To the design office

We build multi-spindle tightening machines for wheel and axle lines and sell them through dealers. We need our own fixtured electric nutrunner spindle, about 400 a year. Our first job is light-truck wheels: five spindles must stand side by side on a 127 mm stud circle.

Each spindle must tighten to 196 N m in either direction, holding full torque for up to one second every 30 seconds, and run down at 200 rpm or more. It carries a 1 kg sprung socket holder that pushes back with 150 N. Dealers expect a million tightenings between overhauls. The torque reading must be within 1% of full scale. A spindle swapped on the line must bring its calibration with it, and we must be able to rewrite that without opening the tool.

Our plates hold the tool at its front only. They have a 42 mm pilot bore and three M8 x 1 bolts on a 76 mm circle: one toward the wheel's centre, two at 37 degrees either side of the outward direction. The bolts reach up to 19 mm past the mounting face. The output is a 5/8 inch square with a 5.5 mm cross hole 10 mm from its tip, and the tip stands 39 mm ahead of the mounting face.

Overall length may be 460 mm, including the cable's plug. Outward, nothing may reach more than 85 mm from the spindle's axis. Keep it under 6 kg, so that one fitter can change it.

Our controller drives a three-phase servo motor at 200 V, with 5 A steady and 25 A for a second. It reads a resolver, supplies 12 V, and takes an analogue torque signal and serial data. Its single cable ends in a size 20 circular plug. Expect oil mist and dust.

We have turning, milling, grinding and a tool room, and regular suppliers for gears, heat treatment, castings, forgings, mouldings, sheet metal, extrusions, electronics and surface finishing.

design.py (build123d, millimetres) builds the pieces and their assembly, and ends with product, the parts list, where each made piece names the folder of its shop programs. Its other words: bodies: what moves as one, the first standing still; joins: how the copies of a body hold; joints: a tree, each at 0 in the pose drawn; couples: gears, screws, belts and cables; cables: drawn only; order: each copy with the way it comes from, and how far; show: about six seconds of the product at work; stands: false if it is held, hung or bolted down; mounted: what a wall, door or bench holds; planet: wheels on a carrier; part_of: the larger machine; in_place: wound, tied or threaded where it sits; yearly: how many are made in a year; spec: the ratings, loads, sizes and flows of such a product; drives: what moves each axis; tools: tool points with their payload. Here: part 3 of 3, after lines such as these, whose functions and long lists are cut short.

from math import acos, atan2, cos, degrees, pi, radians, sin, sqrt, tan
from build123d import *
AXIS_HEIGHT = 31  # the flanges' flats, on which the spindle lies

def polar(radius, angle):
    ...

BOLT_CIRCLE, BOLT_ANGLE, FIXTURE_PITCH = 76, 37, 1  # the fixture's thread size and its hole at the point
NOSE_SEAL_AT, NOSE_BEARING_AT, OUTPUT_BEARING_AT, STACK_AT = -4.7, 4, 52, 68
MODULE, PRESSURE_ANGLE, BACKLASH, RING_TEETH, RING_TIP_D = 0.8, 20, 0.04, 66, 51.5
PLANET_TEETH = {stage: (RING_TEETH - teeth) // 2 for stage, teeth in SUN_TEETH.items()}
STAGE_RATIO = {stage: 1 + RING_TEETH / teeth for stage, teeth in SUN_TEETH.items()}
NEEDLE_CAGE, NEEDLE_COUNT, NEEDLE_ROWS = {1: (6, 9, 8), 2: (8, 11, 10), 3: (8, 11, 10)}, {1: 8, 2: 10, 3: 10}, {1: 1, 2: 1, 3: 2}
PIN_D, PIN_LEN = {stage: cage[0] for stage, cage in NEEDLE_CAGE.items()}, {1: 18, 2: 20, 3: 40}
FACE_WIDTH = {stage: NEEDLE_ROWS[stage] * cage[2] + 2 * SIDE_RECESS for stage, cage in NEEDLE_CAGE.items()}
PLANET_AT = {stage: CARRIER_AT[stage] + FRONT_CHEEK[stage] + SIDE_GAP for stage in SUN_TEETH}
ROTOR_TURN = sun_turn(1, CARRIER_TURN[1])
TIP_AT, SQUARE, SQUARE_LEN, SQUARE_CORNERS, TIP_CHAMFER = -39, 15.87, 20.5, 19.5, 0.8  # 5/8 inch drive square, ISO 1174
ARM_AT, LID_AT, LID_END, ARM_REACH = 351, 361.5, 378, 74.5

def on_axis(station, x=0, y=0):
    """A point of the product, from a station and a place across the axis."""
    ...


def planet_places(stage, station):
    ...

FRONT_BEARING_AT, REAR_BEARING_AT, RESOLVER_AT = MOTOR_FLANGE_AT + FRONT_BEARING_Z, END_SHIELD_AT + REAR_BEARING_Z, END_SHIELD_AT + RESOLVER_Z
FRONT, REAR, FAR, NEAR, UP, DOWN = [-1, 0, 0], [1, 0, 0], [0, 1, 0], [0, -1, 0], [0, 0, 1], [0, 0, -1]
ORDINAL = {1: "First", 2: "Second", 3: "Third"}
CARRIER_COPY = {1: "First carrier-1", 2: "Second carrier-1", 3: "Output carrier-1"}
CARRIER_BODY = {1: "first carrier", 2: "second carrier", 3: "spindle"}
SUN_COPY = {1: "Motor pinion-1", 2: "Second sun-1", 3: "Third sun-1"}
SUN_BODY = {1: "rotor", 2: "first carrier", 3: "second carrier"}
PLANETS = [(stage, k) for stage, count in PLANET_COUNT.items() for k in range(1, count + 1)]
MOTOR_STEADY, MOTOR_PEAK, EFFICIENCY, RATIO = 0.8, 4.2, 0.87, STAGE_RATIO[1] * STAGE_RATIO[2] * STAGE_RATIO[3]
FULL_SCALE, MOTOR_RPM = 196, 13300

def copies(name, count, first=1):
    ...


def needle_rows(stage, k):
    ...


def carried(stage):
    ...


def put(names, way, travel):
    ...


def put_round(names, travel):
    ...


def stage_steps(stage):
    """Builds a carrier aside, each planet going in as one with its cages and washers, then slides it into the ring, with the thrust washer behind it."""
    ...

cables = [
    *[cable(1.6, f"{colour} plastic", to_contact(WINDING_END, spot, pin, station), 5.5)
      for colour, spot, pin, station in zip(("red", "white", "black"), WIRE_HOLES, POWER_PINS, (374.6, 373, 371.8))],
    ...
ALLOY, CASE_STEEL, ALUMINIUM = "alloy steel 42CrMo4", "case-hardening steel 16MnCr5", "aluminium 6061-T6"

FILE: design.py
MADE = {
    "Transducer body": (ALLOY, "blackened steel"), "Gear case": (ALLOY, "blackened steel"), "Output shaft": (CASE_STEEL, "steel"), "Rotor shaft": (ALLOY, "steel"),
    "Plain cover": (ALUMINIUM, "black anodised"), "Saddle cover": (ALUMINIUM, "black anodised"),
    "Preamp case": (ALUMINIUM, "black anodised"), "Preamp lid": (ALUMINIUM, "black anodised"), "Preamp board": ("FR4", "green"),
    **dict.fromkeys(("First carrier", "Second carrier", "Output carrier"), (ALLOY, "steel")),
    **dict.fromkeys(("Motor pinion", "Second sun", "Third sun", "First planet", "Second planet", "Third planet"), (CASE_STEEL, "steel")),
    **dict.fromkeys(("Motor flange", "Motor tube", "Bearing carrier", "Connector plate", "Rear lid"), (ALUMINIUM, "aluminium")),
    "Thrust washer": ("spring steel", "steel"), "Wire duct": ("aluminium 6063-T6", "black anodised"),
    "Plug bracket": ("aluminium 6063-T6", "black anodised"), "Lead clamp": (ALUMINIUM, "black anodised"), "Lid gasket": ("foam", "black foam"),
}
STATOR = "frameless servo motor stator 41 x 105, three-phase, 200 V, 0.8 N m steady, 4.2 N m peak, 13300 rpm, with thermistor and earth lead"
RESOLVER = "frameless brushless resolver, size 10, 26.5 x 16, 7 V 10 kHz"
CONNECTOR = "flanged circular receptacle, moulded, shell size 20, 4 power pins 250 V 23 A and 21 signal pins"
TERMINAL = "crimp ring terminal M4, red, 0.5-1.5 mm2"
NEEDLE_BEARING = "drawn cup needle bearing HK2016, 20 x 26 x 16"


def made(name, **more):
    material, finish = MADE[name]
    return {"folder": name.lower().replace(" ", "_"), "material": material, "finish": finish, **more}


def bought(name, material, finish, grams, **more):
    return {"bought": name, "material": material, "finish": finish, "grams": grams, **more}


def black_screw(name):
    return {"bought": name, "finish": "blackened steel"}


product = {
    "name": "Fixtured electric nutrunner spindle, 196 N m",
    "yearly": 400,
    "pieces": {
        **{name: made(name) for name in MADE},
        "Wire duct": made("Wire duct", set=True),  # its spacers' heads form its back as they are clinched in
        "Stator stack": bought(STATOR, "laminated silicon steel", "steel", 530),
        "Stator winding": bought(STATOR, "copper, potted", "copper", 270),
        "Magnet rotor": bought("frameless servo motor rotor 21 x 105, bore 12, four poles, sleeved", "steel ring with neodymium magnets", "nickel", 185),
        "Resolver stator": bought(RESOLVER, "laminated silicon steel, copper", "steel", 38),
        "Resolver rotor": bought(RESOLVER, "laminated silicon steel, copper", "copper", 12),
        "Strain gauge": bought("foil shear strain gauge pair, 2 x 350 ohm, 45 degrees, coated", "polyimide", "#c87820 plastic", 0.05),
        "Bridge terminal": bought("bondable solder terminal strip for strain gauges, 4 pads", "polyimide, copper", "#c87820 plastic", 0.03),
        "Cover seal": bought("RTV silicone sealant bead", "silicone", "white rubber", 1.5),
        "Rating plate": bought("self-adhesive aluminium rating plate 41 x 17.5", "aluminium", "#8a8a7c paint", 0.4),
        "Receptacle shell": bought(CONNECTOR, "PBT-GF30 V0", "black plastic", 11),
        "Receptacle insert": bought(CONNECTOR, "PBT-GF30 V0", "black plastic", 7),
        "Receptacle contacts": bought(CONNECTOR, "brass", "silver", 8),
        "Calibration plug": bought("D-sub plug, female, 9 poles, in a metal hood", "zinc", "nickel", 35),
        "Plug cap": bought("dust cap for a 9-pole female D-sub", "LDPE", "grey plastic", 0.3, flexible=True),
        "Earth lug": bought(TERMINAL, "copper, tinned", "tin", 0.56), "Earth lug sleeve": bought(TERMINAL, "pvc", "red plastic", 0.08),
        "Earth washer": {"bought": "ISO7089 M4"}, "Earth screw": {"bought": "ISO4762 M4x8"},
        "Earth lock washer": bought("spring lock washer M4, DIN 127 B, 4.1 x 7.6 x 0.9", "zinc steel", "zinc steel", 0.19),
        "Grommet": bought("rubber grommet for a 5 mm hole, 5 x 3, 1.5 mm panel", "rubber", "black rubber", 0.19, flexible=True),
        "Nose seal": bought("rotary shaft seal 20 x 30 x 7, type A, nbr", "rubber", "black rubber", 5.5),
        "Rotor seal": bought("rotary shaft seal 10 x 22 x 7, type A, fkm", "rubber FKM", "brown rubber", 4.6),
        "O-ring": {"bought": "ORING 38x1.5"}, "Receptacle gasket": bought("flange gasket for shell size 20, 1 thick", "rubber CR", "black rubber", 0.8),
        "Nose bearing cup": bought(NEEDLE_BEARING, "case-hardened sheet steel", "bright steel", 10.45),
        "Nose bearing needles": bought(NEEDLE_BEARING, "bearing steel 100Cr6 needles in a steel cage", "bright steel", 8.55),
        **{f"{place} bearing {ring}": {"bought": f"BEARING {number}"} for place, number in (("Output", 6004), ("Front", 6000), ("Rear", 698)) for ring in ("inner", "outer")},
        **{f"{ORDINAL[stage]} needle row": bought(f"needle roller and cage assembly K{bore}x{outside}x{width}", "bearing steel 100Cr6 needles in a cage", "bright steel", {6: 0.8, 8: 1.5}[bore]) for stage, (bore, outside, width) in NEEDLE_CAGE.items()},
        **{f"{ORDINAL[stage]} pin": bought(f"hardened dowel pin {d} m6 x {PIN_LEN[stage]}, steel, ISO 8734", "hardened steel, 60 HRC", "ground steel", round(0.00615 * d**2 * PIN_LEN[stage], 1)) for stage, d in PIN_D.items()},
        "Reaction dowel": bought("hardened dowel pin 6 m6 x 16, steel, ISO 8734", "hardened steel, 60 HRC", "ground steel", 3.55),
        "First side washer": bought("shim ring 6 x 12 x 1, steel, DIN 988", "hardened spring steel", "steel", 0.66),
        "Side washer": bought("shim ring 8 x 14 x 1, steel, DIN 988", "hardened spring steel", "steel", 0.8),
        "Pinion key": bought("parallel key DIN6885 A 2 x 2 x 10, steel C45", "steel C45", "bright steel", 0.3), "Stator pin": {"bought": "ISO2338 3x6"},
        "Output shaft circlip": bought("shaft circlip DIN 471 20 x 1.2, groove 19 x 1.3", "spring steel", "blackened spring steel", 1.3),
        "Rotor shaft circlip": bought("shaft circlip DIN 471 10 x 1, groove 9.6 x 1.1", "spring steel", "blackened spring steel", 0.43),
        "Output bore circlip": bought("bore circlip DIN 472 42 x 1.75, groove 44.5 x 1.85", "spring steel", "blackened spring steel", 5.4),
        "Rotor bore circlip": bought("bore circlip DIN 472 26 x 1.2, groove 27.2 x 1.3", "spring steel", "blackened spring steel", 1.6),
        "Wave washer": bought("wave spring washer for bearing 626, 18.6 x 15.3 x 0.25, 25 N", "spring steel", "bright steel", 0.172, flexible=True),
        "Wave shim": bought("shim ring 13 x 19 x 0.5, steel, DIN 988", "hardened spring steel", "steel", 0.58),
        "Clamp washer": bought("servo cleat (synchro clamp) M3, 9 across, heel 1 high", "stainless steel 303", "stainless steel", 0.6),
        "Duct spacer": bought("self-clinching standoff 3.6 clear x 10, steel", "zinc steel", "zinc steel", 1.07),
        "Lead clamp screw": black_screw("ISO7380 M3x10"), "Bracket screw": black_screw("ISO7380 M3x6"), "Plug screw": {"bought": "ISO7380 M3x16"},
        "Lead bush": bought("silicone sleeve 3 x 6.5, 10 long, slit", "silicone", "white rubber", 0.3),
        "Resolver nut": {"bought": "ISO7040 M5"},
        "Cover screw": {"bought": "ISO4762 M3x6", "finish": "stainless steel"},
        "Case screw": black_screw("ISO7380 M3x8"), "Board screw": {"bought": "ISO4762 M2x5"}, "Preamp lid screw": black_screw("ISO7380 M2.5x5"),
        "Flange bolt": black_screw("ISO4762 M8x20"), "Motor bolt": black_screw("ISO4762 M5x16"),
        "Tube screw": black_screw("ISO10642 M4x10"), "Carrier screw": black_screw("ISO10642 M3x10"), "Clamp screw": {"bought": "ISO7380 M3x8"},
        "Receptacle screw": black_screw("ISO4762 M3x8"), "Lid screw": {"bought": "ISO4762 M3x16"}, "Duct screw": black_screw("ISO7380 M3x20"),
    },
    "bodies": {
        "frame": ["Transducer body-1"],
        "spindle": ["Output shaft-1", "Output bearing inner-1", "Output shaft circlip-1", "Nose bearing needles-1", *carried(3)],
        "second carrier": ["Third sun-1", *carried(2)],
        "first carrier": ["Second sun-1", *carried(1)],
        "rotor": ["Rotor shaft-1", "Motor pinion-1", "Pinion key-1", "Magnet rotor-1", "Front bearing inner-1", "Rotor shaft circlip-1", "Rear bearing inner-1", "Resolver rotor-1", "Resolver nut-1"],
        **{f"planet {stage}.{k}": [f"{ORDINAL[stage]} planet-{k}", *needle_rows(stage, k)] for stage, k in PLANETS},
    },
    # Every screw but the earth's goes in with thread lock, which also shuts the tapped holes that go through. Flange sealant shuts the
    # gear case's joints, the motor tube's spigots and its screw holes; silicone shuts the preamplifier's lid, slots and sleeve, and its
    # board is lacquered; the gears run in lithium EP grease. None of these is a piece or a join here
    # The O-ring, gaskets, sleeves and the clamped leads are drawn unsqueezed
    "joins": [
        *[[name, "Transducer body-1", "glue"] for name in (*copies("Strain gauge", 2), "Bridge terminal-1", "Cover seal-1")],
        *[[name, "Transducer body-1", "press"] for name in ("Nose bearing cup-1", "Nose seal-1", *copies("Reaction dowel", 2))],
        ["Output shaft circlip-1", "Output shaft-1", "snap"], ["Output bore circlip-1", "Transducer body-1", "snap"],
        ["Rotor shaft circlip-1", "Rotor shaft-1", "snap"], ["Rotor bore circlip-1", "Motor flange-1", "snap"],
        ["Rating plate-1", "Plain cover-1", "glue"], ["Output bearing inner-1", "Output shaft-1", "press"],
        *[[f"{ORDINAL[stage]} pin-{k}", CARRIER_COPY[stage], "press"] for stage, k in PLANETS],
        *[[SUN_COPY[stage + 1], CARRIER_COPY[stage], "press"] for stage in (1, 2)],
        *[[name, "Rotor shaft-1", "press"] for name in ("Motor pinion-1", "Front bearing inner-1", "Rear bearing inner-1")],
        ["Magnet rotor-1", "Rotor shaft-1", "glue"], ["Stator stack-1", "Motor tube-1", "press"], ["Stator pin-1", "Motor tube-1", "press"], ["Rotor seal-1", "Motor flange-1", "press"],
        *[[name, "Wire duct-1", "press"] for name in copies("Duct spacer", 2)], ["Plug cap-1", "Calibration plug-1", "press"],
        # The receptacle is sold with its insert locked in; its contacts are crimped to the leads and clip in from behind
        ["Receptacle insert-1", "Receptacle shell-1", "press"], ["Receptacle contacts-1", "Receptacle insert-1", "press"],
        *[[name, "Preamp case-1", "snap"] for name in copies("Grommet", 2)], ["Lead bush-1", "Saddle cover-1", "press"], ["Lead bush-2", "Connector plate-1", "press"],
    ],
    "joints": [
        *[{"name": name, "type": "hinge", "on": "frame", "moves": name, "at": on_axis(station), "axis": REAR}
          for name, station in (("spindle", OUTPUT_BEARING_AT), ("second carrier", PLANET_AT[2]), ("first carrier", PLANET_AT[1]), ("rotor", FRONT_BEARING_AT))],
        *[{"name": f"planet {stage}.{k}", "type": "hinge", "on": CARRIER_BODY[stage], "moves": f"planet {stage}.{k}",
           "at": list(planet_places(stage, PLANET_AT[stage] + FACE_WIDTH[stage] / 2)[k - 1].position), "axis": REAR} for stage, k in PLANETS],
    ],
    "couples": [
        *[{"follows": f"planet {stage}.{k}", "drive": CARRIER_BODY[stage], "ratio": -RING_TEETH / PLANET_TEETH[stage], "between": [f"{ORDINAL[stage]} planet-{k}", "Gear case-1"], "planet": True} for stage, k in reversed(PLANETS)],
        *[{"follows": SUN_BODY[stage], "drive": CARRIER_BODY[stage], "ratio": STAGE_RATIO[stage], "between": [SUN_COPY[stage], f"{ORDINAL[stage]} planet-1"], "planet": True} for stage in (3, 2, 1)],
    ],
    # A tightening tool gives its full scale for the last second of each cycle only: 3.75 N m and 19 A at the motor, with gears, bearings and seals at 87%.
    # The controller stops there. The motor's peak gives 219 N m cold and 205 with its magnets 60 K warm. Its steady torque is what the housing can cool: 47 W in the winding.
    "drives": [{"joint": "spindle", "by": ["Stator stack-1", "Magnet rotor-1"], "rated": int(MOTOR_STEADY * RATIO * EFFICIENCY), "peak": int(MOTOR_PEAK * RATIO * EFFICIENCY), "speed": round(6 * MOTOR_RPM / RATIO), "brake": False}],
    "tools": [{"on": "Output shaft-1", "at": on_axis(TIP_AT), "payload_kg": 1}],  # a socket in its sprung holder
    "cables": cables,
    # Leads are threaded as the pieces that they pass go on, the resolver is timed before its clamps are tightened, and the
    # bridge's balance resistor is chosen before the preamplifier's lid goes on. The order has no step for these
    "order": [
        {"put": ["Transducer body-1"]}, put("Strain gauge-1", UP, 20), put("Strain gauge-2", DOWN, 20), put("Bridge terminal-1", FAR, 30),
        put(["Nose bearing cup-1", "Nose bearing needles-1"], REAR, 75),
        {"group": "output", "steps": [{"put": ["Output shaft-1"]}, put(["Output bearing inner-1", "Output bearing outer-1"], FRONT, 105), put("Output shaft circlip-1", FRONT, 95)]},
        put("@output", REAR, 118), put("Output bore circlip-1", REAR, 15), put("Nose seal-1", FRONT, 45), put("Thrust washer-1", REAR, 12),
        put(copies("Reaction dowel", 2), REAR, 12), put("Gear case-1", REAR, 15), put(copies("Flange bolt", 2), REAR, 22),
        {"put": ["Flange bolt-3"], "path": [[-22, 0, 0], [0, -25, 0]]},
        *stage_steps(3), *stage_steps(2), *stage_steps(1),
        {"group": "front bearing", "steps": [{"put": ["Rotor shaft-1"]}, put(["Front bearing inner-1", "Front bearing outer-1"], FRONT, 45), put("Rotor shaft circlip-1", FRONT, 38)]},
        # The carrier stands mouth up, and its bearing seat centres shim and spring before anything covers them
        {"group": "end shield", "steps": [{"put": ["Bearing carrier-1"]}, put("Wave shim-1", FRONT, 18), put("Wave washer-1", FRONT, 18)]},
        {"group": "stator", "steps": [
            {"put": ["Motor tube-1"]}, put("Stator pin-1", FAR, 8), put(["Stator stack-1", "Stator winding-1"], REAR, 142),
            put("@end shield", REAR, 14), *put_round(copies("Carrier screw", 4), 12)]},
        # Pinion and rear bearing are pressed on with the shaft's other end on the anvil, so that no ball carries the force. A pilot mandrel
        # on the tail's thread runs in the carrier's bore and holds the magnets off the stack. The motor is timed and run before it is bolted on.
        {"group": "motor", "steps": [
            {"put": ["Motor flange-1"]}, put("@front bearing", REAR, 60), put("Rotor bore circlip-1", REAR, 195), put("Rotor seal-1", FRONT, 28),
            put("Pinion key-1", [0, *polar(1, ROTOR_TURN)], 6), put("Motor pinion-1", FRONT, 18), put("Magnet rotor-1", REAR, 168),
            put(["Rear bearing inner-1", "Rear bearing outer-1"], REAR, 42), put("@stator", REAR, 203), *put_round(copies("Tube screw", 4), 12),
            put(["Resolver stator-1", "Resolver rotor-1"], REAR, 26), put("Resolver nut-1", REAR, 10), put("O-ring-1", REAR, 18),
            put(copies("Clamp washer", 3), REAR, 8), put(copies("Clamp screw", 3), REAR, 12)]},
        put("@motor", REAR, 22), put(copies("Motor bolt", 3), REAR, 30),
        put("Connector plate-1", REAR, 36), put("Lead bush-2", REAR, 12), *put_round(copies("Tube screw", 4, 5), 12),
        put("Earth washer-1", REAR, 14), put(["Earth lug-1", "Earth lug sleeve-1"], REAR, 14), put("Earth lock washer-1", REAR, 14), put("Earth screw-1", REAR, 18),
        {"group": "duct", "steps": [{"put": ["Wire duct-1"]}, put(copies("Duct spacer", 2), FAR, 12)]},
        {"put": ["@duct"], "path": [[0, 11, 0], [0, 0, 45]]}, put(copies("Duct screw", 2), FAR, 22),
        put("Receptacle gasket-1", FRONT, 4), put(["Receptacle shell-1", "Receptacle insert-1", "Receptacle contacts-1"], FRONT, 16), put(copies("Receptacle screw", 4), FRONT, 24),
        put("Plain cover-1", NEAR, 48), put("Saddle cover-1", FAR, 42), *put_round(copies("Cover screw", 4), 16),
        {"put": ["Cover seal-1"], "in_place": "poured"}, put("Rating plate-1", NEAR, 28),
        put("Preamp case-1", FAR, 20), put(copies("Case screw", 2), FAR, 22), put("Lead bush-1", FAR, 22),
        put("Preamp board-1", FAR, 12), put(copies("Board screw", 3), FAR, 18),
        put(copies("Grommet", 2), FAR, 12), put("Preamp lid-1", FAR, 8), put(["Preamp lid screw-1", "Preamp lid screw-3"], DOWN, 14), put(["Preamp lid screw-2", "Preamp lid screw-4"], UP, 14),
        put("Lid gasket-1", REAR, 14), put("Rear lid-1", REAR, 14), put(copies("Lid screw", 4), REAR, 24),
        put("Plug bracket-1", FAR, 10), put(copies("Bracket screw", 2), FAR, 10), put("Calibration plug-1", UP, 20), put(copies("Plug screw", 2), UP, 20), put("Plug cap-1", FRONT, 8),
        put("Lead clamp-1", FAR, 10), put("Lead clamp screw-1", FAR, 14),
    ],
    "show": [{"move": {"spindle": 45}, "seconds": 1}, {"move": {"spindle": 1125}, "seconds": 2, "steady": True}, {"move": {"spindle": 1215}, "seconds": 2}, {"move": {"spindle": 1200}, "seconds": 1}],
    "stands": False, "mounted": ["Transducer body-1"], "part_of": "multi-spindle tightening machine",
    "spec": {
        "size": [LID_END - TIP_AT, None, 2 * AXIS_HEIGHT], "grams": 5400, "volts": 200,
        "mates": [["Transducer body-1", f"PCD {BOLT_CIRCLE}"]],
        "loads": [{"joint": "spindle", "newton_metres": FULL_SCALE}, {"on": "Output shaft-1", "newtons": 150, "way": REAR, "at": on_axis(TIP_AT)}],
    },
}
